**Background**

Fire brigades and rescue teams need to see inside damaged buildings and underground malls before people go in. They need a remotely driven tracked robot with flippers (swinging track arms) that climbs stairs and rubble and sends back pictures. A small firm builds each robot to order, about 20 a year, and customers add their own instruments. The maker is a machining and sheet-metal shop. It has no moulding tools and cannot lay up fibre laminates.

**Goals**

- Climb stairs with 180 mm risers and 260 mm treads, always resting on at least two step edges.
- Raise its whole body until 180 mm is free under the belly, payload included.
- Drive at 0.9 m/s or more on the flat.
- Swing a flipper through a quarter turn in 2.5 s or less.
- Carry 5 kg of instruments on top.
- Show the view ahead from close to the floor, and from at least 380 mm up.
- Run for one hour of mixed driving on a 24 V supply.

**Constraints**

- Pass through a gap 560 mm wide, and turn on the spot between walls 900 mm apart with the flippers raised.
- Weigh no more than 40 kg without payload, so that two people can lift it.
- Work in dust, on wet floors and in spray.
- A flipper that is struck or jammed must not break its drive.
- Overhead wreckage that catches the raised camera must not break it, and the view must come back.
- A stop control on the robot must end all driven motion. Releasing it must not start anything, and the pictures must continue.
- The operator's link is 2.4 GHz wireless LAN.

# The design

**What the stairs and the weight ask**

1. **Length on the ground.** Step edges lie √(180² + 260²) = 316 mm apart. Resting on two at all times takes 2 × 316 = 632 mm of track.

2. **Loads.** I size for the limit, 40 kg plus 5 kg, or 441 N.
   - Climbing: 441 × 180/316 = 251 N. At the belt's 70 mm pitch radius that is 8.8 N m per side.
   - Turning, with friction of 0.7 and flippers up: 0.7 × 441 × 0.439 / 4 / 0.358 = 95 N per track, or 6.6 N m.
   - Lifting: each flipper pair takes half the weight on a level 216 mm arm, 221 × 0.216 = 47.7 N m.

**Short to turn, long to climb**

3. **Four flippers on a short hull.** The drums are 439 mm apart and the flippers 216 mm long. Laid flat, they give 865 mm of contact. Raised, they leave a turning circle of about 761 mm. Front flippers alone would give about 652 mm, enough for the stairs, but could not lift the tail. Pointing straight down, four flippers put the belly 203 mm up.

4. **Flippers pivot on the drum axes.** One 79 mm wide toothed drum carries the 45 mm main belt and the 25 mm flipper belt. One motor per side therefore runs three belts, with no separate drive in the flippers.

5. **Flippers coupled in pairs.** Each flipper gearmotor is 170 mm long. Two end to end need 340 mm, and the hull is 280 mm wide inside. One motor and a cross shaft serve each pair. The price is that left and right flippers cannot move separately.

**Two drives round one axis**

6. **Track drive beside the axis.** A motor on the drum axis would block the flipper shaft. A 24:60 spur stage of module 1.5 moves it 63 mm aside. The 200 W motor turns at 5300 rpm through 15 × 2.5, so the drum turns at 141 rpm and the belt runs at 1.04 m/s. The drive gives 10 N m rated and 20 N m peak, against 8.8 N m.

7. **Flipper drive by chain.** The gearhead's 30 N m through 11:20 teeth gives 52 N m after losses, against 47.7 N m. Speed is 4400 / 580 = 7.6 rpm, or 45°/s. A friction limiter slips at 70 N m. The gearhead then sees 70 × 11/20 = 38.5 N m, below its 45 N m peak. Chain pull is 70 / 0.0406 = 1724 N. A T10 belt on the same 45 mm pulley would put that on about six teeth, so I use 08B roller chain. A 6804 bearing outboard of the motor sprocket supports it against this pull.

8. **Hollow hubs.** Each drum runs on two 61907 bearings 50 mm apart. The main belt's centre line falls between them. The hubs are 7075, and the flipper shaft passes through.

9. **A third needle bearing beside the chain.** The 20 mm hardened shaft runs in needle bearings at both ends and in one 23 mm from the chain. Bending there is 1724 × 23 × 315 / 338 = 37 N m, or about 57 MPa at the limiter's keyway. With end bearings only it would be about 111 N m, or 172 MPa.

10. **Flippers driven by dowels.** Two 6 mm dowels on a 43 mm circle carry 70 / 0.043 = 1630 N each, or 58 MPa in shear. The screws only clamp. The plates are 10 mm 6061, since the shop cannot make laminate.

**A box that holds its axles and keeps water out**

11. **Milled side plates, sheet between.** A welded sheet box would need its bearing seats bored after welding. Instead, 8 mm 6061 plates have the seats for both hub housings bored in one set-up. Pockets 5 mm deep save weight. Floor, nose, tail and decks are 3 mm 5052.

12. **Seals.** Lip seals close each hub and shaft. Decks press 3 mm foam to 2 mm, set by spacers. Fixed seams have sealant.

13. **Battery under the front deck.** It holds 25.2 V × 12 Ah = 302 Wh. A socket on the rear deck charges it in place.

**Eyes and the stop button**

14. **A mast that bends.** One camera sits in the nose. A second, with the antenna, rides on a carbon tube above a coil spring. An obstacle bends the spring, not the tube. A plunger locks the hinge upright and releases it for transport.

15. **Stop by two paths.** One contact drops the drive contactor. The other removes the drivers' torque-enable line and closes the brakes. Computer, radio and cameras stay on. The relay pulls in again only on a new command.

16. **Nothing electrical in the flippers.** Angle sensors read rings on the shafts, after the limiters, so slip does not lose the angle. The track motors' leads run in clips behind sheet guards, away from the chains. The mast leads have a slack loop over the deck.

**Making twenty a year**

- Laser-cut, some folded: floor, nose, tail, decks, covers, drum rims, guards, tray, battery cradle. Countersinks are drilled in jigs.
- Milled: side plates, brackets, flipper plates, mast head.
- Turned: hubs, housings, wheels, caps, axles. Drums are cut from T10 pulley stock, so no belt teeth need cutting.
- Hobbed: track gears and pinions, in C45.
- Sintered nylon: two chain guides, which need no tool.
- Bought: gearmotors, drivers, limiters, chains, belts, 26 ball and 6 needle bearings, seals, battery, electronics, cameras.

**Assembly and service**

1. Screw sills, brake chopper and chain guides to the floor.
2. Build hubs into the side plates. Press each bearing by its inner ring, so no load crosses the balls.
3. Slide in the flipper shafts and join the sides to the floor.
4. Press each 6804 onto its sprocket on the bench, then fit the sprocket to the gearmotor. Pressing it on in place would load the gearhead's bearings.
5. Lower in the motors. Close the chains and tension them from above by screw and wedge.
6. Fit electronics, cables, bars, nose and tail.
7. Fit drums, rollers, belts and flippers. The upper rollers and tip axles slide to tension the belts.
8. Fit the gasket, rear deck with mast, battery and front deck.

**Check against the brief**

| Target | Verdict |
|---|---|
| Two step edges | Length met: 865 mm against 632. The climb is to be tested: it takes 8.8 of the 10 N m rated, before the belts' own losses, and it needs grip. Losses above 1.2 N m call for a slower spur stage |
| 180 mm under belly | Height met: 203 mm. Lift to be tested: it takes 47.7 of the 52 N m, before the tips' scrubbing on the ground and an off-centre payload. Work these out first: past 52 N m, the chain drive must be geared slower |
| 0.9 m/s | Met: 1.04 m/s |
| Quarter turn in 2.5 s | Met: 2.0 s |
| 5 kg on top | Weight met: the front deck sags about 0.3 mm. It has no mounting points, so holes must be added for each customer's instruments |
| Low view, and one from 380 mm | Met: nose camera at 93 mm, mast lens at about 440 mm |
| One hour at 24 V | To be tested: electronics, stop circuit and released brakes take up to 2.4 A, about 60 W, leaving some 240 W on average for driving. The drives' mean draw and the closed hull's heating are still to be worked out |
| 560 mm gap; 900 mm turn | Met: 504 mm; 761 mm |
| 40 kg | Met on an estimate of 30 kg; 34 kg would still pass. To be weighed |
| Dust and spray | To be tested |
| Struck flipper | Limiter at 70 N m; shock to be tested, and the motor sprocket's key is unproven (see below) |
| Caught camera | To be tested down to 400 mm, which the mast ducks under with the spring bent 65°. Not shown for lower wreckage: work out the wire's stress there, and change the spring if it yields |
| Stop control | Provided by the circuit; to be tested |
| 2.4 GHz link | Met by the chosen radio and antenna; range to be tested |

Weak spots still open:

- The motor sprocket's key has only 1.5 mm of side contact. At limiter slip it bears about 240 MPa, so it needs a check against yield under reversing load, then an endurance test. If the check fails, the gearhead needs a thicker shaft.
- Front and rear flippers each reach 258 mm on axles 439 mm apart. Folded inward together they collide, and the controller must forbid it.
- The belly is 25 mm up and has no track under it, so rubble can ground the robot until the flippers lift it. The buyer must say whether that will do; if not, the floor must sit higher.
- Changing the battery means undoing twelve deck screws and two strap screws.
- The rear deck has no screws along its tail edge, so the foam there relies on the deck's stiffness. Work out the deck's bow, or add a screwed bar.

design.py (build123d, millimetres) builds the pieces and their assembly, and ends with product, the parts list, where each made piece names the folder of its shop programs. Its other words: bodies: what moves as one, the first standing still; joins: how the copies of a body hold; joints: a tree, each at 0 in the pose drawn; stops: copies that meet at the end of a range; couples: gears, screws, belts and cables; rolls: how it runs on the floor; cables: drawn only; order: each copy with the way it comes from, and how far; show: about six seconds of the product at work; along: threaded on before the wire is fixed; carries: the load of its use; yearly: how many are made in a year; spec: the ratings, loads, sizes and flows of such a product; drives: what moves each axis; tools: tool points with their payload. Part 1 of 4:

FILE: design.py
"""Tracked rescue robot with four flippers. The nose points to -x; the left side is -y."""

import math
from functools import cache

from build123d import *


LEFT, RIGHT = -1, 1
REAR, FRONT = 1, -1

# ---- Pose
FLIPPER_LEAN = {FRONT: 0, REAR: 12}  # from upright, toward the tail
MAST_LEAN = 7  # toward the nose, against its stop

# ---- Screws (ISO 4762, 7380, 10642, 4026)
PITCH = {3: 0.5, 4: 0.7, 5: 0.8, 6: 1}
CLEAR = {3: 3.4, 4: 4.5, 5: 5.5, 6: 6.6}
CAP_HEAD = {3: (5.5, 2.5), 4: (7, 3), 5: (8.5, 4), 6: (10, 5)}  # across, key
BUTTON_HEAD = {3: (5.7, 2), 4: (7.6, 2.5), 5: (9.5, 3), 6: (10.5, 4)}
SUNK_HEAD = 2.24  # times the thread
LEAD_IN = 0.5
SLIP, PRESS, SMALL_PRESS = 0.04, 0.02, 0.01  # off a spigot that is pushed in by hand; tight on a large and a small bearing

# ---- Main sizes
AXLE_Z = 80
ARM = 216  # flipper, axle to tip axle

# ---- Hull
HALF_W, SIDE_T, SHEET, BEND_R = 148, 8, 3, 4
BELLY, DECK_TOP = 25, 146
NOSE_X, NOSE_UPPER, CHIN = 274, 22, 18  # face; upper and lower facets
TAIL_X = 271
FLOOR_X, SEAM = 230, 0.4
DECK_SEAM_X = 116
GASKET_T, GASKET_GAP, GASKET_W, TAIL_GASKET_W = 3, 2, 9, 5  # free, fitted, wide
DECK_SPACER = (3.2, 5, GASKET_GAP)  # what each deck screw clamps, so that the foam gives a third
HATCH_GASKET_T, HATCH_REBATE, HATCH_GASKET_W = 1.5, 1, 4
INNER_W = HALF_W - SIDE_T
FLOOR_TOP = BELLY + SHEET
DECK_Z = DECK_TOP - SHEET
SIDE_TOP = DECK_Z - GASKET_GAP
DECK_FRONT_X = -NOSE_X + NOSE_UPPER
NOSE_FLANGE_X, NOSE_FLANGE_SCREW_X, NOSE_FLANGE_SCREW_Y = -239, -246, (-120, -40, 40, 120)  # the nose's return flange, under the gasket
NOSE_FLANGE_Z, NOSE_STEP_X = SIDE_TOP - SHEET, NOSE_FLANGE_X + SEAM  # it lies flush in a step of the side plates and the nose bar
COVER_SCREW_Y, COVER_THREAD = 143.5, 8
FLOOR_SCREW_X = (-210, -126, -42, 42, 126, 210)
LIP_SCREW_X, TAIL_SCREW_Z = 240, (70, 120)
FRONT_DECK_SCREW_X, REAR_DECK_SCREW_X = (-228, -118, -8, 102), (130, 190, 250)
BAR_W, BAR_H, BAR_END_THREAD, BAR_TOP_THREAD, BAR_SCREWS = 20, 10, 9, 6, (10, 96)
BAR_Z = SIDE_TOP - BAR_H / 2
NOSE_BAR_X, NOSE_BAR_W, NOSE_BAR_H, NOSE_BAR_SCREWS = -240, 25, 12, 14
NOSE_BAR_Z = SIDE_TOP - NOSE_BAR_H
SILL_X, SILL_W, SILL_T, SILL_WEB, SILL_H = 235, 30, 4, 7, 10  # laps the seam between the floor and the nose or tail
SILL_RELIEF_W, SILL_RELIEF_T = 23, 2  # under the chain
SILL_SCREW_X, SILL_SCREW_Y = (224, 237), (-100, -33, 33, 100)  # in the floor, in the lip
DOWEL, DOWEL_L, DOWEL_PROUD = 3, 10, 4  # ISO 2338: through the sills they line up the two side plates
DOWEL_X, DOWEL_Z = SILL_X + (SILL_W - SILL_WEB) / 2, FLOOR_TOP + SILL_H / 2
POCKET_DEPTH, POCKET_R = 5, 7
SIDE_POCKETS = {  # x0, x1, z0, z1
    LEFT: ((-168, -104, 82, 128), (-118, -68, 42, 74), (76, 138, 42, 126)),
    RIGHT: ((-138, -44, 42, 128), (76, 168, 96, 126), (68, 118, 42, 68)),
}
SIDE_HATCH_AT, SIDE_HATCH, SIDE_HATCH_SCREWS, SIDE_OPENING = (-57, 108), (80, 44), (70, 35), (58, 28)
PLATE_T = 2  # black plates on side and deck

# ---- Belts and drums, T10
BELT_PITCH, CORD_LINE = 10, 0.925  # pitch; pitch line above the drum
TOOTH_H, TOOTH_ROOT, TOOTH_TIP = 2.5, 5.3, 3.5
GROOVE_DEPTH, GROOVE_MOUTH, GROOVE_FLOOR = 2.6, 6.4, 4.2
LUG_H, LUG_ROOT, LUG_TIP, LUG_EVERY = 8.5, 10, 6, 4
DRUM_TEETH, MAIN_BELT_TEETH, FLIPPER_BELT_TEETH = 44, 132, 76
BELT_LIFT = 1.6  # of the main belt's length, taken up over the upper roller
AXLE_X = ((MAIN_BELT_TEETH - DRUM_TEETH) * BELT_PITCH - BELT_LIFT) / 4
DRUM_R = DRUM_TEETH * BELT_PITCH / (2 * math.pi) - CORD_LINE
BELT_BACK = AXLE_Z - LUG_H - DRUM_R
TOOTH_ANGLE = 360 / DRUM_TEETH
MAIN_BELT_Y, MAIN_BELT_W = 156.5, 45
FLIPPER_BELT_Y, FLIPPER_BELT_W = 209.5, 25
DRUM_Y, DRUM_W, DRUM_BORE = 156, 79, 121
WEB_Y, WEB_T = 222, 8
DRUM_HOLE, DRUM_HOLE_R, DRUM_HOLES = 25, 47, 6
DRUM_BOLT_R, DRUM_BOLTS = 26, 6
RIM_D, RIM_T, RIM_SCREW_R, RIM_SCREWS, RIM_THREAD = 146, 3, 64.8, 4, 8
DRUM_TURN = (FLIPPER_LEAN[FRONT] + FLIPPER_LEAN[REAR]) / 2  # puts the teeth of all four flipper belts into their grooves

# ---- Hubs
BEARING, BEARING_BALL = (35, 42, 55, 10), 5.5  # 61907: bore, inner ring, outside, width
BEARING_SPAN, HOUSING_SHOULDER, HOUSING_FLOAT = 50, 50, 0.1  # the inner rings are pressed on; the outer rings slide in the housing
BEARING_SPACER = (35.1, 39, BEARING_SPAN - BEARING[3])  # between the inner rings: bore, outside, length
HUB_RELIEF, HUB_SEAT_L = 34.6, 12
HOUSING_L, HOUSING_D, HOUSING_SPIGOT = 68, 62, 64
HOUSING_FLANGE_D, HOUSING_FLANGE_T, HOUSING_BOLT_R, HOUSING_BOLTS = 90, 6, 39.5, 6
HUB_SEAL = (40, 55, 7)  # DIN 3760: shaft, bore, width
HUB_FLANGE_D, HUB_FLANGE_T, HUB_SPIGOT, HUB_SPIGOT_L = 64, 8, 38, 5
SPACER_D, SPACER_T = 41, 3
CIRCLIP_T, CIRCLIP_GROOVE, CIRCLIP_SLOT, CIRCLIP_LAND, CIRCLIP = 1.5, 33, 1.6, 3.4, (3.9, 5.6, 2.5)  # DIN 471, 35 x 1.5; back, lug, eye
NEEDLE_D, NEEDLE_L, NEEDLE_PLAY, NEEDLE_PRESS = 26, 16, 0.04, 0.03  # HK 2016, which carries the flipper shaft in the hub
SHAFT_SEAL = (20, 32, 6)  # DIN 3760
SEAL_PRESS, SEAL_LIP = 0.3, 1  # on the diameter
HUB_BORE, SEAL_SEAT_Y = 22, 206

# ---- Track drive
MODULE, WHEEL_TEETH, PINION_TEETH, BACKLASH = 1.5, 60, 24, 0.1
GEAR_CENTRES = MODULE * (WHEEL_TEETH + PINION_TEETH) / 2
WHEEL_W, WHEEL_HUB_D, WHEEL_HUB_L = 10, 47, 16
WHEEL_HOLE, WHEEL_HOLE_R, WHEEL_HOLES = 14, 31.5, 8
WHEEL_Y = INNER_W - SPACER_T - WHEEL_HUB_L - WHEEL_W
PINION_W, PINION_HUB_D, PINION_HUB_L = 12, 26, 8
PINION_Y = WHEEL_Y + (WHEEL_W - PINION_W) / 2 - PINION_HUB_L
KEY, KEY_SUNK, KEY_PROUD = 6, 3.5, 2.8  # DIN 6885: width, depth in the shaft, depth in the hub
WHEEL_KEY_L, LIMITER_KEY_L = 22, 36
DRIVE_HUB_TAIL = INNER_W - WHEEL_Y + CIRCLIP_SLOT + CIRCLIP_LAND
IDLER_HUB_TAIL = SPACER_T + CIRCLIP_SLOT + CIRCLIP_LAND

# ---- Gearmotors, size 52 planetary
GEARHEAD_D, GEARHEAD_PILOT, GEARHEAD_PILOT_L, GEARHEAD_BOLT_R, GEARHEAD_THREAD = 52, 32, 3, 20, 10
MOTOR_SHAFT, MOTOR_SHAFT_L, MOTOR_KEY, MOTOR_KEY_L, MOTOR_KEY_TOP, MOTOR_KEYWAY = 12, 29.5, 4, 20, 7.5, 7.8
TRACK_MOTOR = ((GEARHEAD_D, 65), (50, 70), (45, 18), (40, 12))  # gearhead, motor, brake, encoder: across, long
FLIPPER_MOTOR = ((GEARHEAD_D, 92), (40, 50), (38, 16), (36, 12))
MOTOR_PLUG_Z, MOTOR_PLUG_L = 10, 5
ANGLE_PLUG_L, ANGLE_PLUG_EXIT = 16, 11  # the track motors' plugs turn their leads toward the hull's middle, 25 inboard of the chains
MOTOR_FACE_Y, BRACKET_T, BRACKET_L, BRACKET_W, BRACKET_BORE = 92, 8, 88, 56, 22
PILOT_SEAT = GEARHEAD_PILOT_L + 0.5
LEG_W, LEG_T, LEG_SCREWS, LEG_THREAD = 26, 12, 15, 11
LEG_SPAN = BRACKET_L - LEG_T

# ---- Flipper drive, ISO 606 08B
CHAIN_PITCH, CHAIN_ROLLER, CHAIN_INSIDE, CHAIN_PLATE_H, CHAIN_PLATE_T, CHAIN_LINKS = 12.7, 8.51, 7.75, 11.8, 3.2, 36
CHAIN_PIN, CHAIN_PIN_L = 4.45, 17  # the joining link's clip lies inboard
SHAFT_SPROCKET, MOTOR_SPROCKET, SPROCKET_T, SPROCKET_Y = 20, 11, 7, 114
CHAIN_Y = SPROCKET_Y + SPROCKET_T / 2
ROLLER_SEAT, SPROCKET_ADDENDUM = 8.7, 4.2
SPROCKET_HUB_D, SPROCKET_HUB_L = 28, 12
SPROCKET_BEARING, JOURNAL_SHOULDER, JOURNAL_BORE = (20, 23.8, 32, 7), 23, 16.5  # 6804: takes the chain's pull off the gearhead's shaft
BRIDGE_T, BRIDGE_D, BRIDGE_LIP, BRIDGE_END = 8, 40, 29, 48  # it covers the side plate's slots wherever it stands
BRIDGE_Y = INNER_W - BRIDGE_T
CHAIN_CENTRES, CHAIN_DROP = 128.9, 9.5
FLIPPER_MOTOR_X = AXLE_X - CHAIN_CENTRES * math.cos(math.radians(CHAIN_DROP))
FLIPPER_MOTOR_Z = AXLE_Z - CHAIN_CENTRES * math.sin(math.radians(CHAIN_DROP))
TRACK_MOTOR_X = AXLE_X - GEAR_CENTRES
SHAFT_D, SHAFT_END_D, SHAFT_SHOULDER_Y, SHAFT_END_Y, SHAFT_THREAD = 20, 18, 218, 241.5, 15
SHAFT_CONE, SQUARE, SQUARE_PLAY = 4, 14, 0.02  # leads the seal's lip on; the square that drives a flipper, with 75 MPa at 70 N m
END_PLAY = 0.2
THRUST_WASHER, SUPPORT_WASHER = (20.1, 34, 1.5), (20.1, 28, 2)  # bronze, against each hub's end; DIN 988
SHAFT_CLIP_T, SHAFT_GROOVE, SHAFT_SLOT, SHAFT_CLIP = 1.2, 19, 1.3, (2.6, 4, 2)  # DIN 471, 20 x 1.2; back, lug, eye
LIMITER_Y, LIMITER_D, LIMITER_HUB_D, LIMITER_END_D, LIMITER_FLANGE_T, LIMITER_NUT_L, LIMITER_NUT_AF = 88, 64, 36, 30, 7, 18, 46
LIMITER_L = INNER_W - IDLER_HUB_TAIL - END_PLAY - THRUST_WASHER[2] - LIMITER_Y
LIMITER_KEY_Y, LIMITER_SCREW = 91, 4.5
SUPPORT_Y = INNER_W - DRIVE_HUB_TAIL - END_PLAY - THRUST_WASHER[2] - SUPPORT_WASHER[2]
IDLE_CLIP_Y, DRIVEN_CLIP_Y = LIMITER_Y - SHAFT_CLIP_T, SUPPORT_Y - SHAFT_CLIP_T
RING_D, RING_L, RING_GAP = 36, 16, 0.8
RING_Y = DRIVEN_CLIP_Y - RING_L
SENSOR, SENSOR_SCREWS, SENSOR_LUG = (20, 14, 8), 12, 43  # on a lug of the track motor's bracket, and so on the side plate
SENSOR_REACH = GEAR_CENTRES - RING_D / 2 - RING_GAP - SENSOR[1] / 2

# ---- Chain tensioner, guide and guard
# From the flipper gearmotor's axis: x away from the flipper shaft, y up. A screw draws a wedge up between a fixed block and the bearing bridge.
CHAIN_IN, CHAIN_OUT = 1.5, 4  # the gearmotor's travel in its slots: to close the chain; to take up 1.7 % of wear
RAMP_X, RAMP = -50, 1 / 4  # the bridge's end; 1724 N of pull at the limiter's torque put 430 N on the screw, without friction
TENSIONER_T, WEDGE_BACK, WEDGE, WEDGE_THREAD = 10, -63, (-17, 7), 12
TENSION_BLOCK, TENSION_LUG, TENSION_BLOCK_SCREWS = (-75, WEDGE_BACK, -24, 35), (-52, 27), ((-69, -12), (-69, 14))
TENSION_SCREW_X, TENSION_SCREW_L = -58, 55
GUARD_T, GUARD_X, GUARD_Y = 2, (-97, -15, 9, 37), (14, 22, 34, 69)  # its tall part stands clear of the tray
GUARD_ARCH, GUARD_SCREWS, GUARD_CLIPS = 21, ((-31, 18.5), (31, 18.5)), ((-85, 59), (-35, 59))
BRACKET_CLIP_X, BRACKET_CLIP_THREAD = (-23, 8), 6
GUIDE_X, GUIDE_W, GUIDE_PLAY, GUIDE_RAMP = (100, 208), 6, 0.6, (5, 1.5)  # along the hull: a rail under the rollers of the lower run
GUIDE_FOOT_T, GUIDE_FOOT_W, GUIDE_SCREW_X, GUIDE_SCREW_Y = 2, 12, (150, 200), 101
RUN_SLOPE = CHAIN_DROP - math.degrees(math.asin(CHAIN_PITCH / 2 * (1 / math.sin(math.pi / SHAFT_SPROCKET) - 1 / math.sin(math.pi / MOTOR_SPROCKET)) / CHAIN_CENTRES))

# ---- Flippers
PLATE_Y, FLIPPER_T, ROOT_R, TIP_R, FLIPPER_EDGE = 239, 10, 45.5, 27, 2
RECESS_X, RECESS_BORDER, RECESS_DEPTH = (64, 172), 5, 1  # in the plate's inner face
CAP_PROUD = 3
HUB_CAP_D, HUB_CAP_T, HUB_SCREW_R, HUB_CAP_SINK = 63, 7, 21.5, (10, 3)
HUB_CAP_ROOM = (14, 3)  # for the end screw
TIP_CAP_D, TIP_CAP_T, TIP_SCREW_R, TIP_CAP_SINK = 36, CAP_PROUD, 10, (6, 1.5)
CAP_SCREWS = 4
TIP_IN, TIP_OUT = 3, 1.5  # the tip axle slides in slots, and a draw screw pulls it out to tension the flipper belt
FLANGE_D, FLANGE_T, FLANGE_BOSS, PILOT_L = 54, 6, 30, 3
DRIVE_DOWEL, DRIVE_DOWEL_L, DRIVE_DOWEL_PROUD = 6, 12, 5.5  # ISO 2338: two carry 70 N m with 1630 N each, 58 MPa in shear and 52 on the plate
END_WASHER = (6.6, 22, 2)  # DIN 440
TIP_TREAD, TIP_FLANGE_D, TIP_RECESS, TIP_BOSS = 58, 71, 53, 23
TIP_Y, TIP_W, TIP_INNER_FLANGE, TIP_OUTER_FLANGE = 207.5, 30, 1.5, 2.5
TIP_BOSS_Y, TIP_BOSS_L, TIP_WEB_T = 213, 18, 4
TIP_HOLE, TIP_HOLE_R, TIP_HOLES = 13, 19, 4
SMALL_BEARING, SMALL_BALL = (10, 12.9, 19, 5), 2.4  # 61800-2RS
WHEEL_MOUTH, GRIT_GAP = 19.1, 0.5  # each bearing lies sunk in its wheel, behind a running gap that keeps grit off its seal
SMALL_SHOULDER, AXLE_COLLAR_D, AXLE_COLLAR_L = 17, 12.5, 2
TIP_AXLE_FLANGE_D, TIP_AXLE_PILOT, TIP_AXLE_PILOT_L, TIP_AXLE_THREAD = 28, 8, 8.5, 12
WASHER_D, WASHER_T, WASHER_STEP = 18, 2, 0.5
TIP_MOUTHS = (WASHER_T, AXLE_COLLAR_L - GRIT_GAP)  # round the washer; up to the axle's flange

# ---- Belt rollers
ROLLER_D, ROLLER_FLANGE_D, ROLLER_FLANGE_T, ROLLER_Y, ROLLER_W = 32, 41, 1.5, 154.5, 49  # the tip wheels pass them by 4
ROLLER_RECESS, ROLLER_SEAT_Y, ROLLER_SEATS_L = 27, 166, 32
ROLLER_BOSS_D, ROLLER_SPIGOT_L, ROLLER_BOSS_Y = 18, 4, ROLLER_SEAT_Y - AXLE_COLLAR_L
ROLLER_MOUTHS = (6, WASHER_T)  # round the bracket's boss; round the washer
MOUNT_Y, LOBE_R = 154, 14
UPPER_ROLLER = (37, 147)
LOWER_ROLLER = (9, AXLE_Z - DRUM_R + TOOTH_H + ROLLER_D / 2)
# x and z from the roller's axis
BACK_PLATE, BACK_PLATE_SCREWS = (-37, 37, -51, -6), ((-32, -46), (32, -46))
SLIDE, SLIDE_SCREW_X, SLIDE_SCREW_Z = (-28.5, 28.5, -50.5, -3.5), (-24, 24), (-15, -32)
SLIDE_SCREWS = tuple((x, z) for z in SLIDE_SCREW_Z for x in SLIDE_SCREW_X)
SLIDE_DOWN, SLIDE_UP = 6, 13  # takes up a main belt from 1.1 short to 2.4 long
GUSSET, GUSSET_Y = (-11, 11, -30, -23), 168
LOWER_PLATE, LOWER_SCREWS, LOWER_PIN = (-31, 33, 3, 40), ((-23, 33), (23, 33)), (-21, 17)
HOOD_R, HOOD_ANGLES, HOOD_Y = (22, 31), (10, 115), 174

# ---- Nose
LAMP_Y, LAMP_Z, LAMP_D, LAMP_PROUD, LAMP_BODY, LAMP_L, LENS_D, LED_R = 66, 81, 52, 2, 32, 24, 45, 10.5
CAMERA_Z, BEZEL_D, BEZEL_T, BEZEL_EYE = 93, 52, 3, 17
BEZEL_THREAD, BEZEL_THREAD_PITCH, BEZEL_THREAD_L, BEZEL_NECK, BEZEL_L, BEZEL_SCREW = 30, 1.5, 11, 27, 19, 15
BEZEL_RELIEF, BEZEL_LIP = 2.5, 1.5
NOSE_CAMERA = (19, 30)

# ---- Deck fittings
DECK_HATCH_AT, DECK_HATCH, DECK_HATCH_SCREWS, DECK_OPENING = (171, -14), (62, 128), (50, 116), (42, 100)
HATCH_PAD, HATCH_PAD_H, OPENING_R = 12, 5, 5
PORT_AT, PORT_PLATE, PORT_SCREWS, PORT_OPENING = (229, -104), (52, 42), (44, 32), (32, 24)
SOCKET_AT, SOCKET_PLATE, SOCKET_SCREWS, SOCKET, SOCKET_H, SOCKET_NECK = (227, -57), 38, 31, 24, 14, 16
SOCKET_RIM, SOCKET_SINK, SOCKET_TAB = 2.5, 1.5, (6, 6, 2)
SOCKET_OPENING = 25
SWITCH_AT, SWITCH_D, SWITCH_H, SWITCH_NECK = (222, -19), 23, 22, 16
SWITCH_FLUTES, SWITCH_FLUTE, SWITCH_FLUTE_Z, SWITCH_SCREW = 18, 1.6, 9, (3.5, 5, 225)  # the screw: head, height, angle
STOP_AT, STOP_NECK, STOP_COLLAR, STOP_STEM, STOP_HEAD = (222, 42), 22, (30, 14), (28, 14), (42, 6)
PANEL_PLAY, NECK_L, NUT_T = 0.3, 24, 4  # IEC 60947-5-1: a 22.3 hole for the stop button
EYES_AT, EYE_D, EYE_WIRE = ((212, 18), (222, 10)), 8, 2.4
STUD_AT, STUD_H, STUD_BALL = (213, 1), 11, 5
GROMMET_AT, GROMMET_HOLE, GROMMET_LIP, GROMMET_FLANGE_T, MAST_LEAD = (256, 88), 16, 1, 1.5, 2.5  # inboard of the mast's fold; the hole passes the leads' plugs
GROMMET_LEADS = ((-2.5, 0), (2.5, 0))  # antenna, camera

# ---- Mast: heights along it from the pivot
MAST_X, MAST_Y, PIVOT_H = 217, 123, 20
FOOT_BASE, FOOT_BASE_T, FOOT_SCREWS = (57, 32), 4, (47, 22)
CHEEKS_W, CHEEK_R, PIVOT_HOLE = 30, 14, 6.1
LINK_D, LINK_TOP, TONGUE_T, TONGUE_TOP = 23, 38, 10, 16.5
FRICTION_WASHER, SLOT_PLAY, PIVOT_SLEEVE, SLEEVE_HOLE = (6.4, 12, 1.6), 0.3, (6.2, 12, 9), 12.1
DISC_SPRING, DISC_FREE, DISC_FITTED = (6.2, 12.5, 0.7), 1, 0.78  # DIN 2093 A 12.5: 660 N, with which the unlocked hinge holds 1.2 N m
PLUNGER_AT, PLUNGER_PIN, PLUNGER_HOLE, PLUNGER_STROKE = (-7, 8.5), 4, 4.2, 5  # in the far cheek: locks the mast upright
PLUNGER_THREAD, PLUNGER_HEX, PLUNGER_KNOB = 8, (7, 11), (12, 10)  # M6; across, long
SLOT_FLOOR = LINK_D / 2 + 0.5
FOOT_FRONT = LINK_D / 2 / math.cos(math.radians(MAST_LEAN)) + CHEEK_R * math.tan(math.radians(MAST_LEAN))
MAST_FOLD = 90 + MAST_LEAN + math.degrees(math.acos(LINK_D / 2 / math.hypot(SLOT_FLOOR, CHEEK_R)) - math.atan2(CHEEK_R, SLOT_FLOOR))
STOP_PLATE_T, STOP_PLATE_H, STOP_PLATE_SCREWS, STOP_PLATE_THREAD = 3, 22, 22, 4
SPRING_D, SPRING_WIRE, SPRING_PITCH, SPRING_TURNS, SPRING_Z, SPRING_START = 17, 2.8, 6, 14.25, 20, 144
SPRING_BEND = 65  # 1.8 N m, at three quarters of the wire's yield: the mast ducks under 400 mm
SPRING_SEAT = SPRING_D + 0.1
SPRING_TOP = SPRING_Z + SPRING_TURNS * SPRING_PITCH
LINK_SCREW_TURNS, SOCKET_SCREW_TURNS = (0.1, 0.35), (12.1, 12.35, 13.1, 13.35)  # along the coil
SOCKET_Z, SOCKET_TOP, SOCKET_SPIGOT_L = 81, 110, 24
TUBE_D, TUBE_BORE, TUBE_L = 16, 14, 160
CLAMP_W, CLAMP_H, CLAMP_ARM, CLAMP_ARM_T = 23, 16, 54, 7
CLAMP_LUG, CLAMP_LUG_W, CLAMP_SLIT, CLAMP_SCREW_Y = 23, 15, 2, 18
ANTENNA, ANTENNA_X, ANTENNA_SCREWS = (23, 6, 108), 34, 13
HEAD_Z, HEAD_W, HEAD_FOOT_H, HEAD_H, HEAD_REACH, HEAD_T = 257, 22, 15, 59, 34, 6
HEAD_SCREW_Z, HEAD_CABLE_Z = 6, 28
HEAD_HOLE, HEAD_SLOT = 6, 3  # the camera's lead is laid in from the far side
MAST_CAMERA, MAST_CAMERA_AT, MAST_CAMERA_TILT = (22, 36, 32), (-22, 286), 15
SWIVEL_THREAD, SWIVEL_STUD = 5, 5
SWIVEL_SCREW_X, SWIVEL_BOSS = (0, 18), (7, 4)
SWIVEL_CLAMP, SWIVEL_CLAMP_Z = ((2, 9), (4.5, 12)), 4.5  # shank and head of its clamp screw: across, reach
SWIVEL_X = MAST_CAMERA_AT[0] - MAST_CAMERA[2] / 2 * math.sin(math.radians(MAST_CAMERA_TILT))

# ---- Battery and electronics
BATTERY, BATTERY_X, BATTERY_PLUG = (56, 172, 96), -33, (-20, 73.5)
BATTERY_PLAY, PAD_T, PAD_GAP = 0.5, 5, 3.5  # each side; foam, free and fitted
CRADLE_L, CRADLE_H, CRADLE_SCREWS, PAD_W = 150, 30, (26, 120), 46
CRADLE_NOTCH, CRADLE_NOTCH_R = (3, 18), 3  # to this y its front wall is this low, and the flipper gearhead slides over it
STRAP_W, STRAP_T, STRAP_FOOT, STRAP_SCREW_Y = 24, 2, 15, 95
POST_D, POST_H, POST_THREAD = 8, 80, 8  # the strap's screws lie above the motor leads
RAIL_X, RAIL_W, RAIL_Z, RAIL_SCREW_X, RAIL_SCREW_Z = (2, 106), 12, (72, 88), (9, 63), 77
RAIL_STEP_X, RAIL_STEP_H = 70, 8  # clears the bearing bridge
MOUNT_D, MOUNT_H, MOUNT_X, MOUNT_THREAD = 10, 8, (22, 98), 6
TRAY_X, TRAY, TRAY_T = 60, (96, 278), 2
TRAY_NOTCH = (98, 56, 127)  # from this x, between these y: room for the rear chain and its guard
TRAY_Z = RAIL_Z[1] + MOUNT_H
STANDOFF_D, STANDOFF_H, CLINCH = 4.2, 8, (5.4, 7.9, 2)
BOARD_T, BOARD_INSET, BOARD_HOLE, BOARD_Z = 1.6, 4, 3.2, TRAY_Z + STANDOFF_H
POWER_BOARD, POWER_BOARD_Y = (92, 116), -68
CONTROL_BOARD, CONTROL_BOARD_Y = (92, 56), 22
COMPUTER, COMPUTER_Y, COMPUTER_SCREWS = (72, 68, 22), 92, (60, 56)
DRIVER, DRIVER_X, DRIVER_Y, DRIVER_SCREWS = (50, 44, 18), 35, (-110, -58, -6, 46), 38
DRIVER_PLUG_X, PLUG, PLUG_H = (-19, -7, 7, 19), 9, 6  # supply, bus, motor and brake, encoder
MODULE_BOX, MODULE_Y, RADIO_X, VIDEO_X, MODULE_SCREWS = (50, 26, 56), 125, -92, -34, 36
MODULE_PLUG_X = (-18, -6, 6, 18)
CONTACTOR, CONTACTOR_AT, CONTACTOR_SCREWS, CONTACTOR_PLUG_X = (40, 30, 46), (-19, -124), 28, (-13, 0, 13)  # in, coil, out
CHOPPER, CHOPPER_X, CHOPPER_SCREWS = (44, 90, 20), 193, 70
UNIT_THREAD = 6
COMPUTER_PLUG_Y = (-24, -8, 8, 24)  # control board, supply, radio, video encoder
POWER_SOCKETS = {  # from the middle of the board
    "battery": (-37, -39), "drive 1": (-24, -19), "drive 2": (-24, -5), "drive 3": (-24, 9), "drive 4": (-24, 23), "chopper": (-8, 9),
    "contactor in": (-3, -50), "contactor out": (-38, -20), "coil": (14, -52),
    "charger": (39, 2), "switch": (39, 15), "stop": (39, 29), "left lamp": (-40, 33), "right lamp": (-40, 43),
    "computer": (-28, 52), "radio": (-17, 52), "video": (-6, 52), "control": (27, 52),
}
CONTROL_SOCKETS = {
    "bus 1": (-38, -15), "bus 2": (-38, -5), "bus 3": (-38, 5), "bus 4": (-38, 15),
    "power": (27, -22), "computer": (-24, 22), "front sensor": (-6, 22), "rear sensor": (39, 0),
}
BATTERY_POLES, BATTERY_SOCKET_H = 7.2, 4  # XT60
DRIVE_POLES, DRIVE_PLUG_H, TERMINAL_H = 5, 20, 9  # XT30, mated; M5 screw terminal
CABLE_BEND = 3.5  # diameters
BATTERY_WIRE, SUPPLY_WIRE, TRACK_LEAD, FLIPPER_LEAD, BUS_LEAD = 4.5, 3.5, 7, 6, 3.5  # across their insulation
CLIP, CLIP_WALL, WALL_CLIP_X, WALL_CLIP_Z = (10, 14, 8), 1.5, -3.5, 125.5  # long; wide and high inside
P_CLIP_L, P_CLIP_T, P_CLIP_TAB = 8, 0.8, (-3.5, 4)  # its tab, from the screw
MOTOR_CLIP, MAST_CLIP = (10.5, 7.2), (6, 6)  # wide and high inside: on a motor and an encoder lead; loose round the mast's two leads
TIE_W, TIE_T, TIE_HEAD = 2.5, 1, 4
LEAD, MOTOR_TIE_Y, GEARHEAD_TIE_Y, MAST_TIE_Z, SOCKET_TIE_Z, MAST_LEAD_TURN = 3, (-26, 10), 50, (170, 225), 84, 53
SOCKET_LEAD_TURN, LINK_CLIP_Z = -60, 31  # below the clamp the leads run on the inboard side; the clip's screw ends between two coils


# ======== Shared features ========
ON_FLOOR = (Align.CENTER, Align.CENTER, Align.MIN)


def polar(radius, angle, x=0.0, y=0.0):
    return Vector(x + radius * math.cos(math.radians(angle)), y + radius * math.sin(math.radians(angle)))


def ring_of(radius, count, start=0.0, z=0.0):
    return [Pos(0, 0, z) * Pos(polar(radius, start + 360 * k / count)) for k in range(count)]


def corners(length, width, x=0.0, y=0.0):
    return [(x + i * length / 2, y + j * width / 2) for i in (-1, 1) for j in (-1, 1)]


def facing(point, way):
    """A screw's place: its head looks along way."""
    return Location(Plane(origin=point, z_dir=way))


def steps(start, *sizes):
    """Half section of a stepped round piece along z: from start, each (diameter, end)."""
    starts = [start, *(end for _, end in sizes)]
    points = [p for (d, end), z in zip(sizes, starts) for p in ((d / 2, z), (d / 2, end))]
    with BuildSketch(Plane.XZ) as section:
        Polygon((0, start), *points, (0, starts[-1]), align=None)
    return section.sketch


def rims(piece, *sizes):
    """The round edges about z with these (diameter, z)."""
    found = [e for e in piece.edges().filter_by(GeomType.CIRCLE) if math.hypot(e.arc_center.X, e.arc_center.Y) < 1e-4]
    return [e for e in found if any(abs(2 * e.radius - d) < 1e-3 and abs(e.arc_center.Z - z) < 1e-3 for d, z in sizes)]


def panel(x0, x1, y0, y1, radius=0.0, mode=Mode.ADD):
    """A rectangle in the open sketch, by its sides."""
    with Locations(((x0 + x1) / 2, (y0 + y1) / 2)):
        RectangleRounded(abs(x1 - x0), y1 - y0, radius, mode=mode) if radius else Rectangle(abs(x1 - x0), y1 - y0, mode=mode)


def nearest(sketch, *points):
    return [sketch.vertices().sort_by_distance(Vector(p))[0] for p in points]


def tapped(d, depth):
    """A blind thread, drilled three pitches deeper."""
    Hole(d / 2, depth)
    Hole((d - PITCH[d]) / 2, depth + 3 * PITCH[d])


def countersunk(d, depth):
    CounterSinkHole(CLEAR[d] / 2, SUNK_HEAD * d / 2, depth, 90)


def keyway(width, reach):
    """Through a bore along z, toward +x."""
    with BuildSketch() as section:
        panel(0, reach, -width / 2, width / 2)
    extrude(section.sketch, amount=100, both=True, mode=Mode.SUBTRACT)


def keyseat(diameter, middle, length):
    """In a shaft along z, on its +x side."""
    with BuildSketch(Plane.YZ.offset(diameter / 2 - KEY_SUNK)) as section:
        with Locations((0, middle)):
            SlotOverall(length, KEY, rotation=90)
    extrude(section.sketch, amount=KEY_SUNK + 1, mode=Mode.SUBTRACT)


def folded(line, thickness, radius):
    """Section in XZ of bent sheet that lies to the left of a line."""
    points = [Vector(p) for p in line]
    ways = [(b - a).normalized() for a, b in zip(points, points[1:])]
    lefts = [Vector(-w.Y, w.X) for w in ways]
    backs = [p + (a + b) * (thickness / (1 + a.dot(b))) for p, a, b in zip(points, lefts[:1] + lefts, lefts + lefts[-1:])]
    with BuildSketch(Plane.XZ) as section:
        Polygon(*points, *backs[::-1], align=None)
        for point, back, before, after in zip(points[1:], backs[1:], ways, ways[1:]):
            outside, inside = (point, back) if before.cross(after).Z > 0 else (back, point)
            fillet(nearest(section, outside), radius + thickness)
            fillet(nearest(section, inside), radius)
    return section.sketch


def wraps(wheels):
    """For wheels (x, y, radius) in counter-clockwise order: each with the angle at which a belt lands on it, and its wrap."""
    leave = [math.degrees(math.atan2(v - y, u - x) - math.acos((r - q) / math.hypot(u - x, v - y))) for (x, y, r), (u, v, q) in zip(wheels, wheels[1:] + wheels[:1])]
    return [(*wheel, on, (off - on) % 360) for wheel, on, off in zip(wheels, leave[-1:] + leave, leave)]


def loop(wheels, grow=0.0):
    """The closed line round wheels."""
    arcs, edges = wraps(wheels), []
    for (x, y, r, on, wrap), (u, v, q, next_on, _) in zip(arcs, arcs[1:] + arcs[:1]):
        edges.append(Edge.make_three_point_arc(*(polar(r + grow, on + wrap * k / 2, x, y) for k in range(3))))
        edges.append(Edge.make_line(polar(r + grow, on + wrap, x, y), polar(q + grow, next_on, u, v)))
    return Wire(edges)


def along(wheels, count, start, grow=0.0):
    """Even places round a loop, the first at an angle on the first wheel; x runs along it and y points inward."""
    line = loop(wheels, grow)
    first = math.radians((start - wraps(wheels)[0][3]) % 360) * (wheels[0][2] + grow) / line.length
    spots = [(first + k / count) % 1 for k in range(count)]
    return [Pos(line @ u) * Rot(0, 0, math.degrees(math.atan2((line % u).Y, (line % u).X))) * Pos(0, grow) for u in spots]


def gear_outline(teeth):
    """Involute teeth of 20 degrees, one of them on +x."""
    pitch = MODULE * teeth / 2
    base, root, tip = pitch * math.cos(math.radians(20)), pitch - 1.25 * MODULE, pitch + MODULE
    involute = lambda r: math.sqrt((r / base) ** 2 - 1) - math.acos(base / r)
    half = lambda r: math.degrees((math.pi * MODULE / 2 - BACKLASH) / (2 * pitch) + involute(pitch) - involute(max(r, base)))
    blend = 0.45 * MODULE
    radii = [root + blend + (tip - root - blend) * k / 4 for k in range(5)]
    foot = half(root + blend / 2) + math.degrees(blend / root)
    edges = []
    for middle in (360 * k / teeth for k in range(teeth)):
        for side in (-1, 1):
            flank = [polar(r, middle + side * half(r)) for r in radii]
            edges += [Edge.make_three_point_arc(*flank[:3]), Edge.make_three_point_arc(*flank[2:])]
            edges.append(Edge.make_tangent_arc(polar(root, middle + side * foot), polar(1, middle - side * (90 - foot)), flank[0]))
        edges.append(Edge.make_three_point_arc(*(polar(tip, middle + k * half(tip)) for k in (-1, 0, 1))))
        edges.append(Edge.make_three_point_arc(*(polar(root, middle + a) for a in (foot, 180 / teeth, 360 / teeth - foot))))
    return Face(Wire(edges))


def chain_radius(teeth):
    return CHAIN_PITCH / 2 / math.sin(math.pi / teeth)


def sprocket_outline(teeth):
    """Roller chain teeth, with a seat on +x."""
    radius, step = chain_radius(teeth), 360 / teeth
    flank = CHAIN_PITCH - ROLLER_SEAT / 2
    with BuildSketch() as tooth:
        with Locations(polar(radius, -step / 2)):
            Circle(flank)
        with Locations(polar(radius, step / 2)):
            Circle(flank, mode=Mode.INTERSECT)
    with BuildSketch() as outline:
        RegularPolygon(radius, teeth)
        with PolarLocations(0, teeth, step / 2):
            add(tooth.sketch)
        with PolarLocations(radius, teeth):
            Circle(ROLLER_SEAT / 2, mode=Mode.SUBTRACT)
        Circle(sprocket_tip(teeth) / 2, mode=Mode.INTERSECT)
    return outline.sketch


def sprocket_tip(teeth):
    return round(CHAIN_PITCH / math.tan(math.pi / teeth) + 2 * SPROCKET_ADDENDUM)


# ======== Hull ========
BROW_X = DECK_FRONT_X - DECK_TOP + SIDE_TOP
NOSE_LINE = [(NOSE_FLANGE_X, SIDE_TOP), (BROW_X, SIDE_TOP), (-NOSE_X, DECK_TOP - NOSE_UPPER), (-NOSE_X, BELLY + CHIN), (-NOSE_X + CHIN, BELLY), (-FLOOR_X - SEAM, BELLY)]
TAIL_LINE = [(FLOOR_X + SEAM, BELLY), (TAIL_X - CHIN, BELLY), (TAIL_X, BELLY + CHIN), (TAIL_X, SIDE_TOP)]
EDGES = (-COVER_SCREW_Y, COVER_SCREW_Y)
FLOOR_SCREWS = [facing((x, y, BELLY), (0, 0, -1)) for y in EDGES for x in FLOOR_SCREW_X]
NOSE_SCREWS = [facing((-LIP_SCREW_X, y, BELLY), (0, 0, -1)) for y in EDGES] + [facing((-NOSE_X + CHIN / 2, y, BELLY + CHIN / 2), (-1, 0, -1)) for y in EDGES]
NOSE_FLANGE_SCREWS = [Pos(NOSE_FLANGE_SCREW_X, y, SIDE_TOP) for y in NOSE_FLANGE_SCREW_Y]
TAIL_SCREWS = [facing((LIP_SCREW_X, y, BELLY), (0, 0, -1)) for y in EDGES] + [facing((TAIL_X, y, z), (1, 0, 0)) for y in EDGES for z in TAIL_SCREW_Z]
ON_BAR = lambda x: [Pos(x, k * BAR_SCREWS[1] / 2, DECK_TOP) for k in (-1, 1)]
FRONT_DECK_SCREWS = [Pos(x, y, DECK_TOP) for y in EDGES for x in FRONT_DECK_SCREW_X] + ON_BAR(NOSE_BAR_X + NOSE_BAR_SCREWS / 2) + ON_BAR(DECK_SEAM_X - BAR_SCREWS[0] / 2)
REAR_SEAM_SCREWS, REAR_EDGE_SCREWS = ON_BAR(DECK_SEAM_X + BAR_SCREWS[0] / 2), [Pos(x, y, DECK_TOP) for y in EDGES for x in REAR_DECK_SCREW_X]
REAR_DECK_SCREWS = REAR_SEAM_SCREWS + REAR_EDGE_SCREWS
BAR_END_SCREWS = [(NOSE_BAR_X + k * NOSE_BAR_SCREWS / 2, (NOSE_BAR_Z + NOSE_FLANGE_Z) / 2) for k in (-1, 1)] + [(DECK_SEAM_X + k * BAR_SCREWS[0] / 2, BAR_Z) for k in (-1, 1)]
ON_SILL = lambda end, row: [facing((end * SILL_SCREW_X[row], y, BELLY), (0, 0, -1)) for y in SILL_SCREW_Y]
CRADLE_FEET = corners(*CRADLE_SCREWS, BATTERY_X)
DRIVER_FEET = [(DRIVER_X + k * DRIVER_SCREWS / 2, y) for y in DRIVER_Y for k in (-1, 1)]
MODULE_FEET = [(x + k * MODULE_SCREWS / 2, MODULE_Y) for x in (RADIO_X, VIDEO_X) for k in (-1, 1)]
STRAP_FEET = [(BATTERY_X, k * STRAP_SCREW_Y) for k in (-1, 1)]
GUIDE_FEET = [(end * x, end * GUIDE_SCREW_Y) for end in (REAR, FRONT) for x in GUIDE_SCREW_X]
CONTACTOR_HOLES, CHOPPER_HOLES = [(k * CONTACTOR_SCREWS / 2, 0) for k in (-1, 1)], [(0, k * CHOPPER_SCREWS / 2) for k in (-1, 1)]
UNIT_FEET = [(CHOPPER_X, y) for _, y in CHOPPER_HOLES] + [(CONTACTOR_AT[0] + x, CONTACTOR_AT[1]) for x, _ in CONTACTOR_HOLES] + DRIVER_FEET + MODULE_FEET + STRAP_FEET


def outward(side, x, y, z, lean=0.0):
    """A place on one side: its z points outboard, its y upward, and it leans toward the tail."""
    return Pos(x, side * y, z) * Rot(0, lean, 0) * Rot(0, 0, 90 + 90 * side) * Rot(90, 0, 0)


def round_opening(opening, radius):
    """The outer line of a hatch's gasket."""
    return *(size + 2 * HATCH_GASKET_W for size in opening), radius + HATCH_GASKET_W


def side_plate(side):
    """Seen from outside, inner face on z = 0. The left one drives its track at the rear, the right one at the front."""
    back = outward(side, 0, INNER_W, 0).inverse()
    outside = lambda points: [Pos(-side * x, z, SIDE_T) for x, z in points]
    by_roller = lambda roller, points: [Pos(-side * roller[0] + x, roller[1] + z, SIDE_T) for x, z in points]
    axles = [(AXLE_X, AXLE_Z), (-AXLE_X, AXLE_Z)]
    mitre = SHEET * math.tan(math.radians(22.5))
    bends = [
        (BROW_X + mitre, NOSE_FLANGE_Z), (SHEET - NOSE_X, DECK_TOP - NOSE_UPPER - mitre), (SHEET - NOSE_X, BELLY + CHIN + mitre), (CHIN + mitre - NOSE_X, FLOOR_TOP),
        (TAIL_X - CHIN - mitre, FLOOR_TOP), (TAIL_X - SHEET, BELLY + CHIN + mitre),
    ]
    top = [(TAIL_X - SHEET, SIDE_TOP), (NOSE_STEP_X, SIDE_TOP), (NOSE_STEP_X, NOSE_FLANGE_Z)]
    with BuildPart() as plate:
        with BuildSketch() as outline:
            Polygon(*[(-side * x, z) for x, z in (bends + top)[::-side]], align=None)
            fillet(nearest(outline, *[(-side * x, z) for x, z in bends]), BEND_R + 1)
        extrude(amount=SIDE_T)
        with BuildSketch():
            for x0, x1, z0, z1 in SIDE_POCKETS[side]:
                panel(-side * x0, -side * x1, z0, z1, POCKET_R)
        extrude(amount=POCKET_DEPTH, mode=Mode.SUBTRACT)
        with Locations(outside(axles)):
            CounterSinkHole(HOUSING_SPIGOT / 2, HOUSING_SPIGOT / 2 + LEAD_IN, SIDE_T, 90)
            with PolarLocations(HOUSING_BOLT_R, HOUSING_BOLTS):
                Hole(2)
        with Locations(outside(BAR_END_SCREWS)):
            countersunk(3, SIDE_T)
        with Locations(outside(corners(LEG_SCREWS, LEG_SPAN, -side * TRACK_MOTOR_X, AXLE_Z)) + [Pos(x - FLIPPER_MOTOR_X, FLIPPER_MOTOR_Z + y, SIDE_T) for x, y in TENSION_BLOCK_SCREWS]):
            countersunk(5, SIDE_T)
        with BuildSketch():
            with Locations(corners(LEG_SPAN, LEG_SCREWS, (CHAIN_OUT - CHAIN_IN) / 2 - FLIPPER_MOTOR_X, FLIPPER_MOTOR_Z)):
                SlotCenterToCenter(CHAIN_IN + CHAIN_OUT, CLEAR[5])
            if side == LEFT:
                with Locations(SIDE_HATCH_AT):
                    RectangleRounded(*SIDE_OPENING, POCKET_R)
        extrude(amount=SIDE_T, mode=Mode.SUBTRACT)
        if side == LEFT:
            with BuildSketch(Plane.XY.offset(SIDE_T)):
                with Locations(SIDE_HATCH_AT):
                    RectangleRounded(*round_opening(SIDE_OPENING, POCKET_R))
            extrude(amount=-HATCH_REBATE, mode=Mode.SUBTRACT)
        with Locations(outside([(x, RAIL_SCREW_Z) for x in RAIL_SCREW_X])):
            Hole(CLEAR[4] / 2)
        with Locations([(end * DOWEL_X, DOWEL_Z) for end in (REAR, FRONT)]):
            Hole((DOWEL + SLIP / 2) / 2, DOWEL_PROUD + 1)
        with Locations(by_roller(UPPER_ROLLER, SLIDE_SCREWS)):
            Hole(2)
        with Locations(by_roller(LOWER_ROLLER, LOWER_SCREWS)):
            Hole(2.5)
        with Locations(by_roller(UPPER_ROLLER, BACK_PLATE_SCREWS) + by_roller(LOWER_ROLLER, [LOWER_PIN]) + (outside(corners(*SIDE_HATCH_SCREWS, *SIDE_HATCH_AT)) if side == LEFT else [])):
            Hole(1.5)
        covers = [s * Pos(0, 0, -SHEET) for s in FLOOR_SCREWS + NOSE_SCREWS + TAIL_SCREWS]
        decks = [s * Pos(0, 0, SIDE_TOP - DECK_TOP) for s in FRONT_DECK_SCREWS + REAR_DECK_SCREWS]
        with Locations([back * s for s in covers + decks if s.position.Y * side > INNER_W]):
            tapped(3, COVER_THREAD)
    return plate.part


def make_left_side_plate():
    return side_plate(LEFT)


def make_right_side_plate():
    return side_plate(RIGHT)


def make_floor():
    with BuildPart() as floor:
        Box(2 * FLOOR_X, 2 * HALF_W, SHEET, align=ON_FLOOR)
        spots = [(s.position.X, s.position.Y) for s in FLOOR_SCREWS + ON_SILL(REAR, 0) + ON_SILL(FRONT, 0)] + CRADLE_FEET + GUIDE_FEET + UNIT_FEET
        with Locations([facing((x, y, 0), (0, 0, -1)) for x, y in spots]):
            countersunk(3, SHEET)
    return floor.part


def make_sill():
    """Its flange passes under gear and chain; its web lies toward the hull's end."""
    with BuildPart() as sill:
        with BuildSketch(Plane.XZ):
            panel(-SILL_W / 2, SILL_W / 2, 0, SILL_T)
            panel(SILL_W / 2 - SILL_WEB, SILL_W / 2, 0, SILL_H)
        extrude(amount=INNER_W, both=True)
        with Locations((0, CHAIN_Y, SILL_RELIEF_T)):
            Box(SILL_W, SILL_RELIEF_W, SILL_H, align=ON_FLOOR, mode=Mode.SUBTRACT)
        with Locations([(x - SILL_X, y) for x in SILL_SCREW_X for y in SILL_SCREW_Y]):
            Hole(1.5)
        with Locations([facing((DOWEL_X - SILL_X, side * INNER_W, SILL_H / 2), (0, side, 0)) for side in (LEFT, RIGHT)]):
            Hole((DOWEL - PRESS) / 2, DOWEL_L - DOWEL_PROUD + 1)
    return sill.part

def make_cross_bar():
    with BuildPart() as bar:
        Box(BAR_W, 2 * INNER_W, BAR_H)
        with Locations([facing((x, y, 0), (0, y, 0)) for x, y in corners(BAR_SCREWS[0], 2 * INNER_W)]):
            tapped(3, BAR_END_THREAD)
        with Locations([(x, y, BAR_H / 2) for x, y in corners(*BAR_SCREWS)]):
            tapped(3, BAR_TOP_THREAD)
    return bar.part


def make_nose_bar():
    """The nose's flange is screwed into its step; behind the step it backs the gasket, and so closes the seam from below."""
    step = NOSE_FLANGE_Z - NOSE_BAR_Z
    with BuildPart() as bar:
        with BuildSketch(Plane.XZ):
            panel(-NOSE_BAR_W / 2, NOSE_BAR_W / 2, 0, step)
            panel(NOSE_STEP_X - NOSE_BAR_X, NOSE_BAR_W / 2, 0, NOSE_BAR_H)
        extrude(amount=INNER_W, both=True)
        with Locations([facing((x, y, step / 2), (0, y, 0)) for x, y in corners(NOSE_BAR_SCREWS, 2 * INNER_W)]):
            tapped(3, BAR_END_THREAD)
        with Locations([(NOSE_BAR_SCREWS / 2, k * BAR_SCREWS[1] / 2, NOSE_BAR_H) for k in (-1, 1)]):
            tapped(3, BAR_TOP_THREAD)
        with Locations([(NOSE_FLANGE_SCREW_X - NOSE_BAR_X, y) for y in NOSE_FLANGE_SCREW_Y]):
            Hole(1.5)
    return bar.part


def make_nose():
    with BuildPart() as nose:
        extrude(folded(NOSE_LINE, SHEET, BEND_R), amount=HALF_W, both=True)
        with Locations([facing((-NOSE_X, side * LAMP_Y, LAMP_Z), (-1, 0, 0)) for side in (LEFT, RIGHT)]):
            Hole((LAMP_BODY + PANEL_PLAY) / 2, SHEET)
        with Locations(facing((-NOSE_X, 0, CAMERA_Z), (-1, 0, 0))):
            Hole((BEZEL_THREAD + PANEL_PLAY) / 2, SHEET)
        with Locations(NOSE_SCREWS + NOSE_FLANGE_SCREWS + ON_SILL(FRONT, 1)):
            countersunk(3, SHEET)
    return nose.part


def make_tail():
    with BuildPart() as tail:
        extrude(folded(TAIL_LINE, SHEET, BEND_R), amount=HALF_W, both=True)
        with Locations(TAIL_SCREWS + ON_SILL(REAR, 1)):
            countersunk(3, SHEET)
    return tail.part


def on_deck(screws):
    return [Pos(s.position.X, s.position.Y, SHEET) for s in screws]


def make_deck_gasket():
    with BuildPart() as gasket:
        with BuildSketch():
            panel(DECK_FRONT_X, TAIL_X, -HALF_W, HALF_W)
            for start, end in ((NOSE_BAR_X + NOSE_BAR_W / 2, DECK_SEAM_X - BAR_W / 2), (DECK_SEAM_X + BAR_W / 2, TAIL_X - TAIL_GASKET_W)):
                panel(start, end, GASKET_W - HALF_W, HALF_W - GASKET_W, 3, Mode.SUBTRACT)
        extrude(amount=GASKET_T)
        with Locations(on_deck(FRONT_DECK_SCREWS + REAR_DECK_SCREWS)):
            Hole(DECK_SPACER[1] / 2)
    return gasket.part


def hatch_gasket(opening, radius):
    with BuildPart() as gasket:
        with BuildSketch():
            RectangleRounded(*round_opening(opening, radius))
            RectangleRounded(*opening, radius, mode=Mode.SUBTRACT)
        extrude(amount=HATCH_GASKET_T)
    return gasket.part


def make_side_hatch_gasket():
    return hatch_gasket(SIDE_OPENING, POCKET_R)


def make_deck_hatch_gasket():
    return hatch_gasket(DECK_OPENING, OPENING_R)


def make_front_deck():
    with BuildPart() as deck:
        with BuildSketch():
            panel(DECK_FRONT_X, DECK_SEAM_X - SEAM / 2, -HALF_W, HALF_W)
        extrude(amount=SHEET)
        with Locations(on_deck(FRONT_DECK_SCREWS)):
            countersunk(3, SHEET)
    return deck.part


DECK_PLATE_SCREWS = corners(*DECK_HATCH_SCREWS, *DECK_HATCH_AT), corners(*PORT_SCREWS, *PORT_AT) + corners(SOCKET_SCREWS, SOCKET_SCREWS, *SOCKET_AT)
FOOT_HOLES = corners(*FOOT_SCREWS, MAST_X, MAST_Y)


def make_rear_deck():
    with BuildPart() as deck:
        with BuildSketch():
            panel(DECK_SEAM_X + SEAM / 2, TAIL_X, -HALF_W, HALF_W)
            for at, opening in ((DECK_HATCH_AT, DECK_OPENING), (PORT_AT, PORT_OPENING)):
                with Locations(at):
                    RectangleRounded(*opening, OPENING_R, mode=Mode.SUBTRACT)
            for at, d in ((SOCKET_AT, SOCKET_OPENING), (SWITCH_AT, SWITCH_NECK + PANEL_PLAY), (STOP_AT, STOP_NECK + PANEL_PLAY), (GROMMET_AT, GROMMET_HOLE)):
                with Locations(at):
                    Circle(d / 2, mode=Mode.SUBTRACT)
        extrude(amount=SHEET)
        with Locations(on_deck(REAR_SEAM_SCREWS)):
            countersunk(3, SHEET)
        with Locations(on_deck(REAR_EDGE_SCREWS)):
            Hole(CLEAR[3] / 2)
        with Locations(*DECK_PLATE_SCREWS[0], *DECK_PLATE_SCREWS[1], *EYES_AT, STUD_AT):
            Hole(1.5)
        with Locations(FOOT_HOLES):
            Hole(CLINCH[0] / 2)
    return deck.part


def cover_plate(size, screws, bore=0.0):
    with BuildPart() as plate:
        with BuildSketch():
            RectangleRounded(*size, 2)
            with Locations(corners(*screws)):
                Circle(CLEAR[3] / 2, mode=Mode.SUBTRACT)
            if bore:
                Circle(bore / 2, mode=Mode.SUBTRACT)
        extrude(amount=PLATE_T)
    return plate.part


def make_side_hatch():
    return cover_plate(SIDE_HATCH, SIDE_HATCH_SCREWS)


def make_port_plate():
    return cover_plate(PORT_PLATE, PORT_SCREWS)


def make_socket_plate():
    return cover_plate((SOCKET_PLATE, SOCKET_PLATE), (SOCKET_SCREWS, SOCKET_SCREWS), SOCKET_NECK + PANEL_PLAY)


def make_deck_hatch():
    with BuildPart() as hatch:
        with BuildSketch():
            RectangleRounded(*DECK_HATCH, 2)
        extrude(amount=SHEET)
        with BuildSketch():
            with Locations(corners(*DECK_HATCH_SCREWS)):
                RectangleRounded(HATCH_PAD, HATCH_PAD, 2)
        extrude(amount=HATCH_PAD_H)
        with BuildSketch():
            RectangleRounded(*round_opening(DECK_OPENING, OPENING_R))
        extrude(amount=HATCH_REBATE, mode=Mode.SUBTRACT)
        with Locations(corners(*DECK_HATCH_SCREWS)):
            Hole(CLEAR[3] / 2)
    return hatch.part


def make_camera_bezel():
    """z points into the hull from the nose's face."""
    with BuildPart() as bezel:
        revolve(steps(-BEZEL_T, (BEZEL_D, 0), (BEZEL_NECK, BEZEL_RELIEF), (BEZEL_THREAD, BEZEL_THREAD_L), (BEZEL_NECK, BEZEL_L)))
        revolve(steps(-BEZEL_T, (BEZEL_EYE, BEZEL_LIP - BEZEL_T), (NOSE_CAMERA[0] + 0.1, BEZEL_L)), mode=Mode.SUBTRACT)
        chamfer(rims(bezel, (BEZEL_D, -BEZEL_T), (BEZEL_THREAD, BEZEL_THREAD_L)), 1)
        chamfer(rims(bezel, (BEZEL_EYE, -BEZEL_T), (NOSE_CAMERA[0] + 0.1, BEZEL_L), (BEZEL_NECK, BEZEL_L)), LEAD_IN)
        with Locations(facing((BEZEL_NECK / 2, 0, BEZEL_SCREW), (1, 0, 0))):
            Hole(1.5, BEZEL_NECK / 2)
    return bezel.part


# ======== Hubs and drums ========
def make_hub_housing():
    seat, width = BEARING[2:]
    spigot, flange = HOUSING_SPIGOT - SLIP, SIDE_T + HOUSING_FLANGE_T
    with BuildPart() as housing:
        revolve(steps(0, (spigot, SIDE_T), (HOUSING_FLANGE_D, flange), (HOUSING_D, HOUSING_L)))
        revolve(steps(0, (seat, width + HOUSING_FLOAT), (HOUSING_SHOULDER, BEARING_SPAN), (seat, HOUSING_L)), mode=Mode.SUBTRACT)
        chamfer(rims(housing, (spigot, 0), (seat, 0), (seat, HOUSING_L), (HOUSING_D, HOUSING_L), (HOUSING_FLANGE_D, flange)), LEAD_IN)
        with PolarLocations(HOUSING_BOLT_R, HOUSING_BOLTS):
            Hole(CLEAR[4] / 2)
    return housing.part


def hub(tail, keyed):
    """Hollow live hub; z = 0 at the side plate's inner face. The idler has a second needle bearing, beside the chain."""
    seat, slide, width, cup = BEARING[0] + SMALL_PRESS, BEARING[0] - SLIP, BEARING[3], NEEDLE_D - NEEDLE_PRESS
    web, spigot, seal = WEB_Y - INNER_W, HUB_SPIGOT - SLIP, SEAL_SEAT_Y - INNER_W
    end, groove, land = web + HUB_SPIGOT_L, CIRCLIP_LAND - tail, BEARING_SPAN + width
    with BuildPart() as sleeve:
        revolve(steps(
            -tail, (slide, groove), (CIRCLIP_GROOVE, groove + CIRCLIP_SLOT), (slide, 0), (seat, HUB_SEAT_L), (HUB_RELIEF, land - HUB_SEAT_L), (seat, land),
            (HUB_SEAL[0], web - HUB_FLANGE_T), (HUB_FLANGE_D, web), (spigot, end),
        ))
        revolve(steps(-tail, (HUB_BORE, seal - NEEDLE_L), (cup, seal), (SHAFT_SEAL[1], end)), mode=Mode.SUBTRACT)
        if keyed:
            keyseat(BEARING[0], -SPACER_T - (WHEEL_W + WHEEL_HUB_L) / 2, WHEEL_KEY_L)
        else:
            revolve(steps(-tail, (cup, LEAD_IN + NEEDLE_L - tail)), mode=Mode.SUBTRACT)
        chamfer(rims(sleeve, (slide, -tail), (HUB_BORE if keyed else cup, -tail), (HUB_SEAL[0], land), (spigot, end), (cup, seal), (SHAFT_SEAL[1], end)), LEAD_IN)
        with Locations(ring_of(DRUM_BOLT_R, DRUM_BOLTS, 180 / DRUM_BOLTS, web)):
            Hole(2.5, HUB_FLANGE_T)
    return sleeve.part


def make_drive_hub():
    return hub(DRIVE_HUB_TAIL, True)


def make_idler_hub():
    return hub(IDLER_HUB_TAIL, False)


def make_bearing_spacer():
    """Backs the outer bearing's inner ring while the hub is pressed in, and stops the inner bearing."""
    bore, outside, length = BEARING_SPACER
    with BuildPart() as spacer:
        Cylinder(outside / 2, length, align=ON_FLOOR)
        Hole(bore / 2)
        chamfer(rims(spacer, (bore, length)), 0.3)
    return spacer.part


def make_hub_spacer():
    with BuildPart() as spacer:
        Cylinder(SPACER_D / 2, SPACER_T, align=ON_FLOOR)
        Hole((BEARING[0] + 0.2) / 2)
    return spacer.part


def drum_outline():
    """T10 pulley stock, with a groove on +x."""
    mouth = math.sqrt(DRUM_R**2 - (GROOVE_MOUTH / 2) ** 2)
    groove = ((mouth, -GROOVE_MOUTH / 2), (DRUM_R - GROOVE_DEPTH, -GROOVE_FLOOR / 2), (DRUM_R - GROOVE_DEPTH, GROOVE_FLOOR / 2), (mouth, GROOVE_MOUTH / 2))
    return [Vector(p).rotate(Axis.Z, k * TOOTH_ANGLE) for k in range(DRUM_TEETH) for p in groove]


RIM_HOLES = ring_of(RIM_SCREW_R, RIM_SCREWS, TOOTH_ANGLE / 2)


def make_drum():
    web = WEB_Y - DRUM_Y
    points = drum_outline()
    with BuildPart() as drum:
        with BuildSketch():
            with BuildLine():
                for k in range(0, len(points), 4):
                    Polyline(points[k : k + 4])
                    RadiusArc(points[k + 3], points[(k + 4) % len(points)], -DRUM_R)
            make_face()
        extrude(amount=DRUM_W)
        revolve(steps(0, (DRUM_BORE, web), (HUB_SPIGOT, web + WEB_T), (DRUM_BORE, DRUM_W)), mode=Mode.SUBTRACT)
        chamfer(rims(drum, (HUB_SPIGOT, web)), LEAD_IN)
        with PolarLocations(DRUM_HOLE_R, DRUM_HOLES):
            Hole(DRUM_HOLE / 2)
        with Locations(ring_of(DRUM_BOLT_R, DRUM_BOLTS, 180 / DRUM_BOLTS, web + WEB_T)):
            countersunk(5, WEB_T)
        with Locations(RIM_HOLES + [Pos(0, 0, DRUM_W) * hole for hole in RIM_HOLES]):
            tapped(3, RIM_THREAD)
    return drum.part


def make_rim():
    with BuildPart() as rim:
        Cylinder(RIM_D / 2, RIM_T, align=ON_FLOOR)
        Hole(DRUM_BORE / 2)
        with Locations(ring_of(RIM_SCREW_R, RIM_SCREWS, z=RIM_T)):
            countersunk(3, RIM_T)
    return rim.part
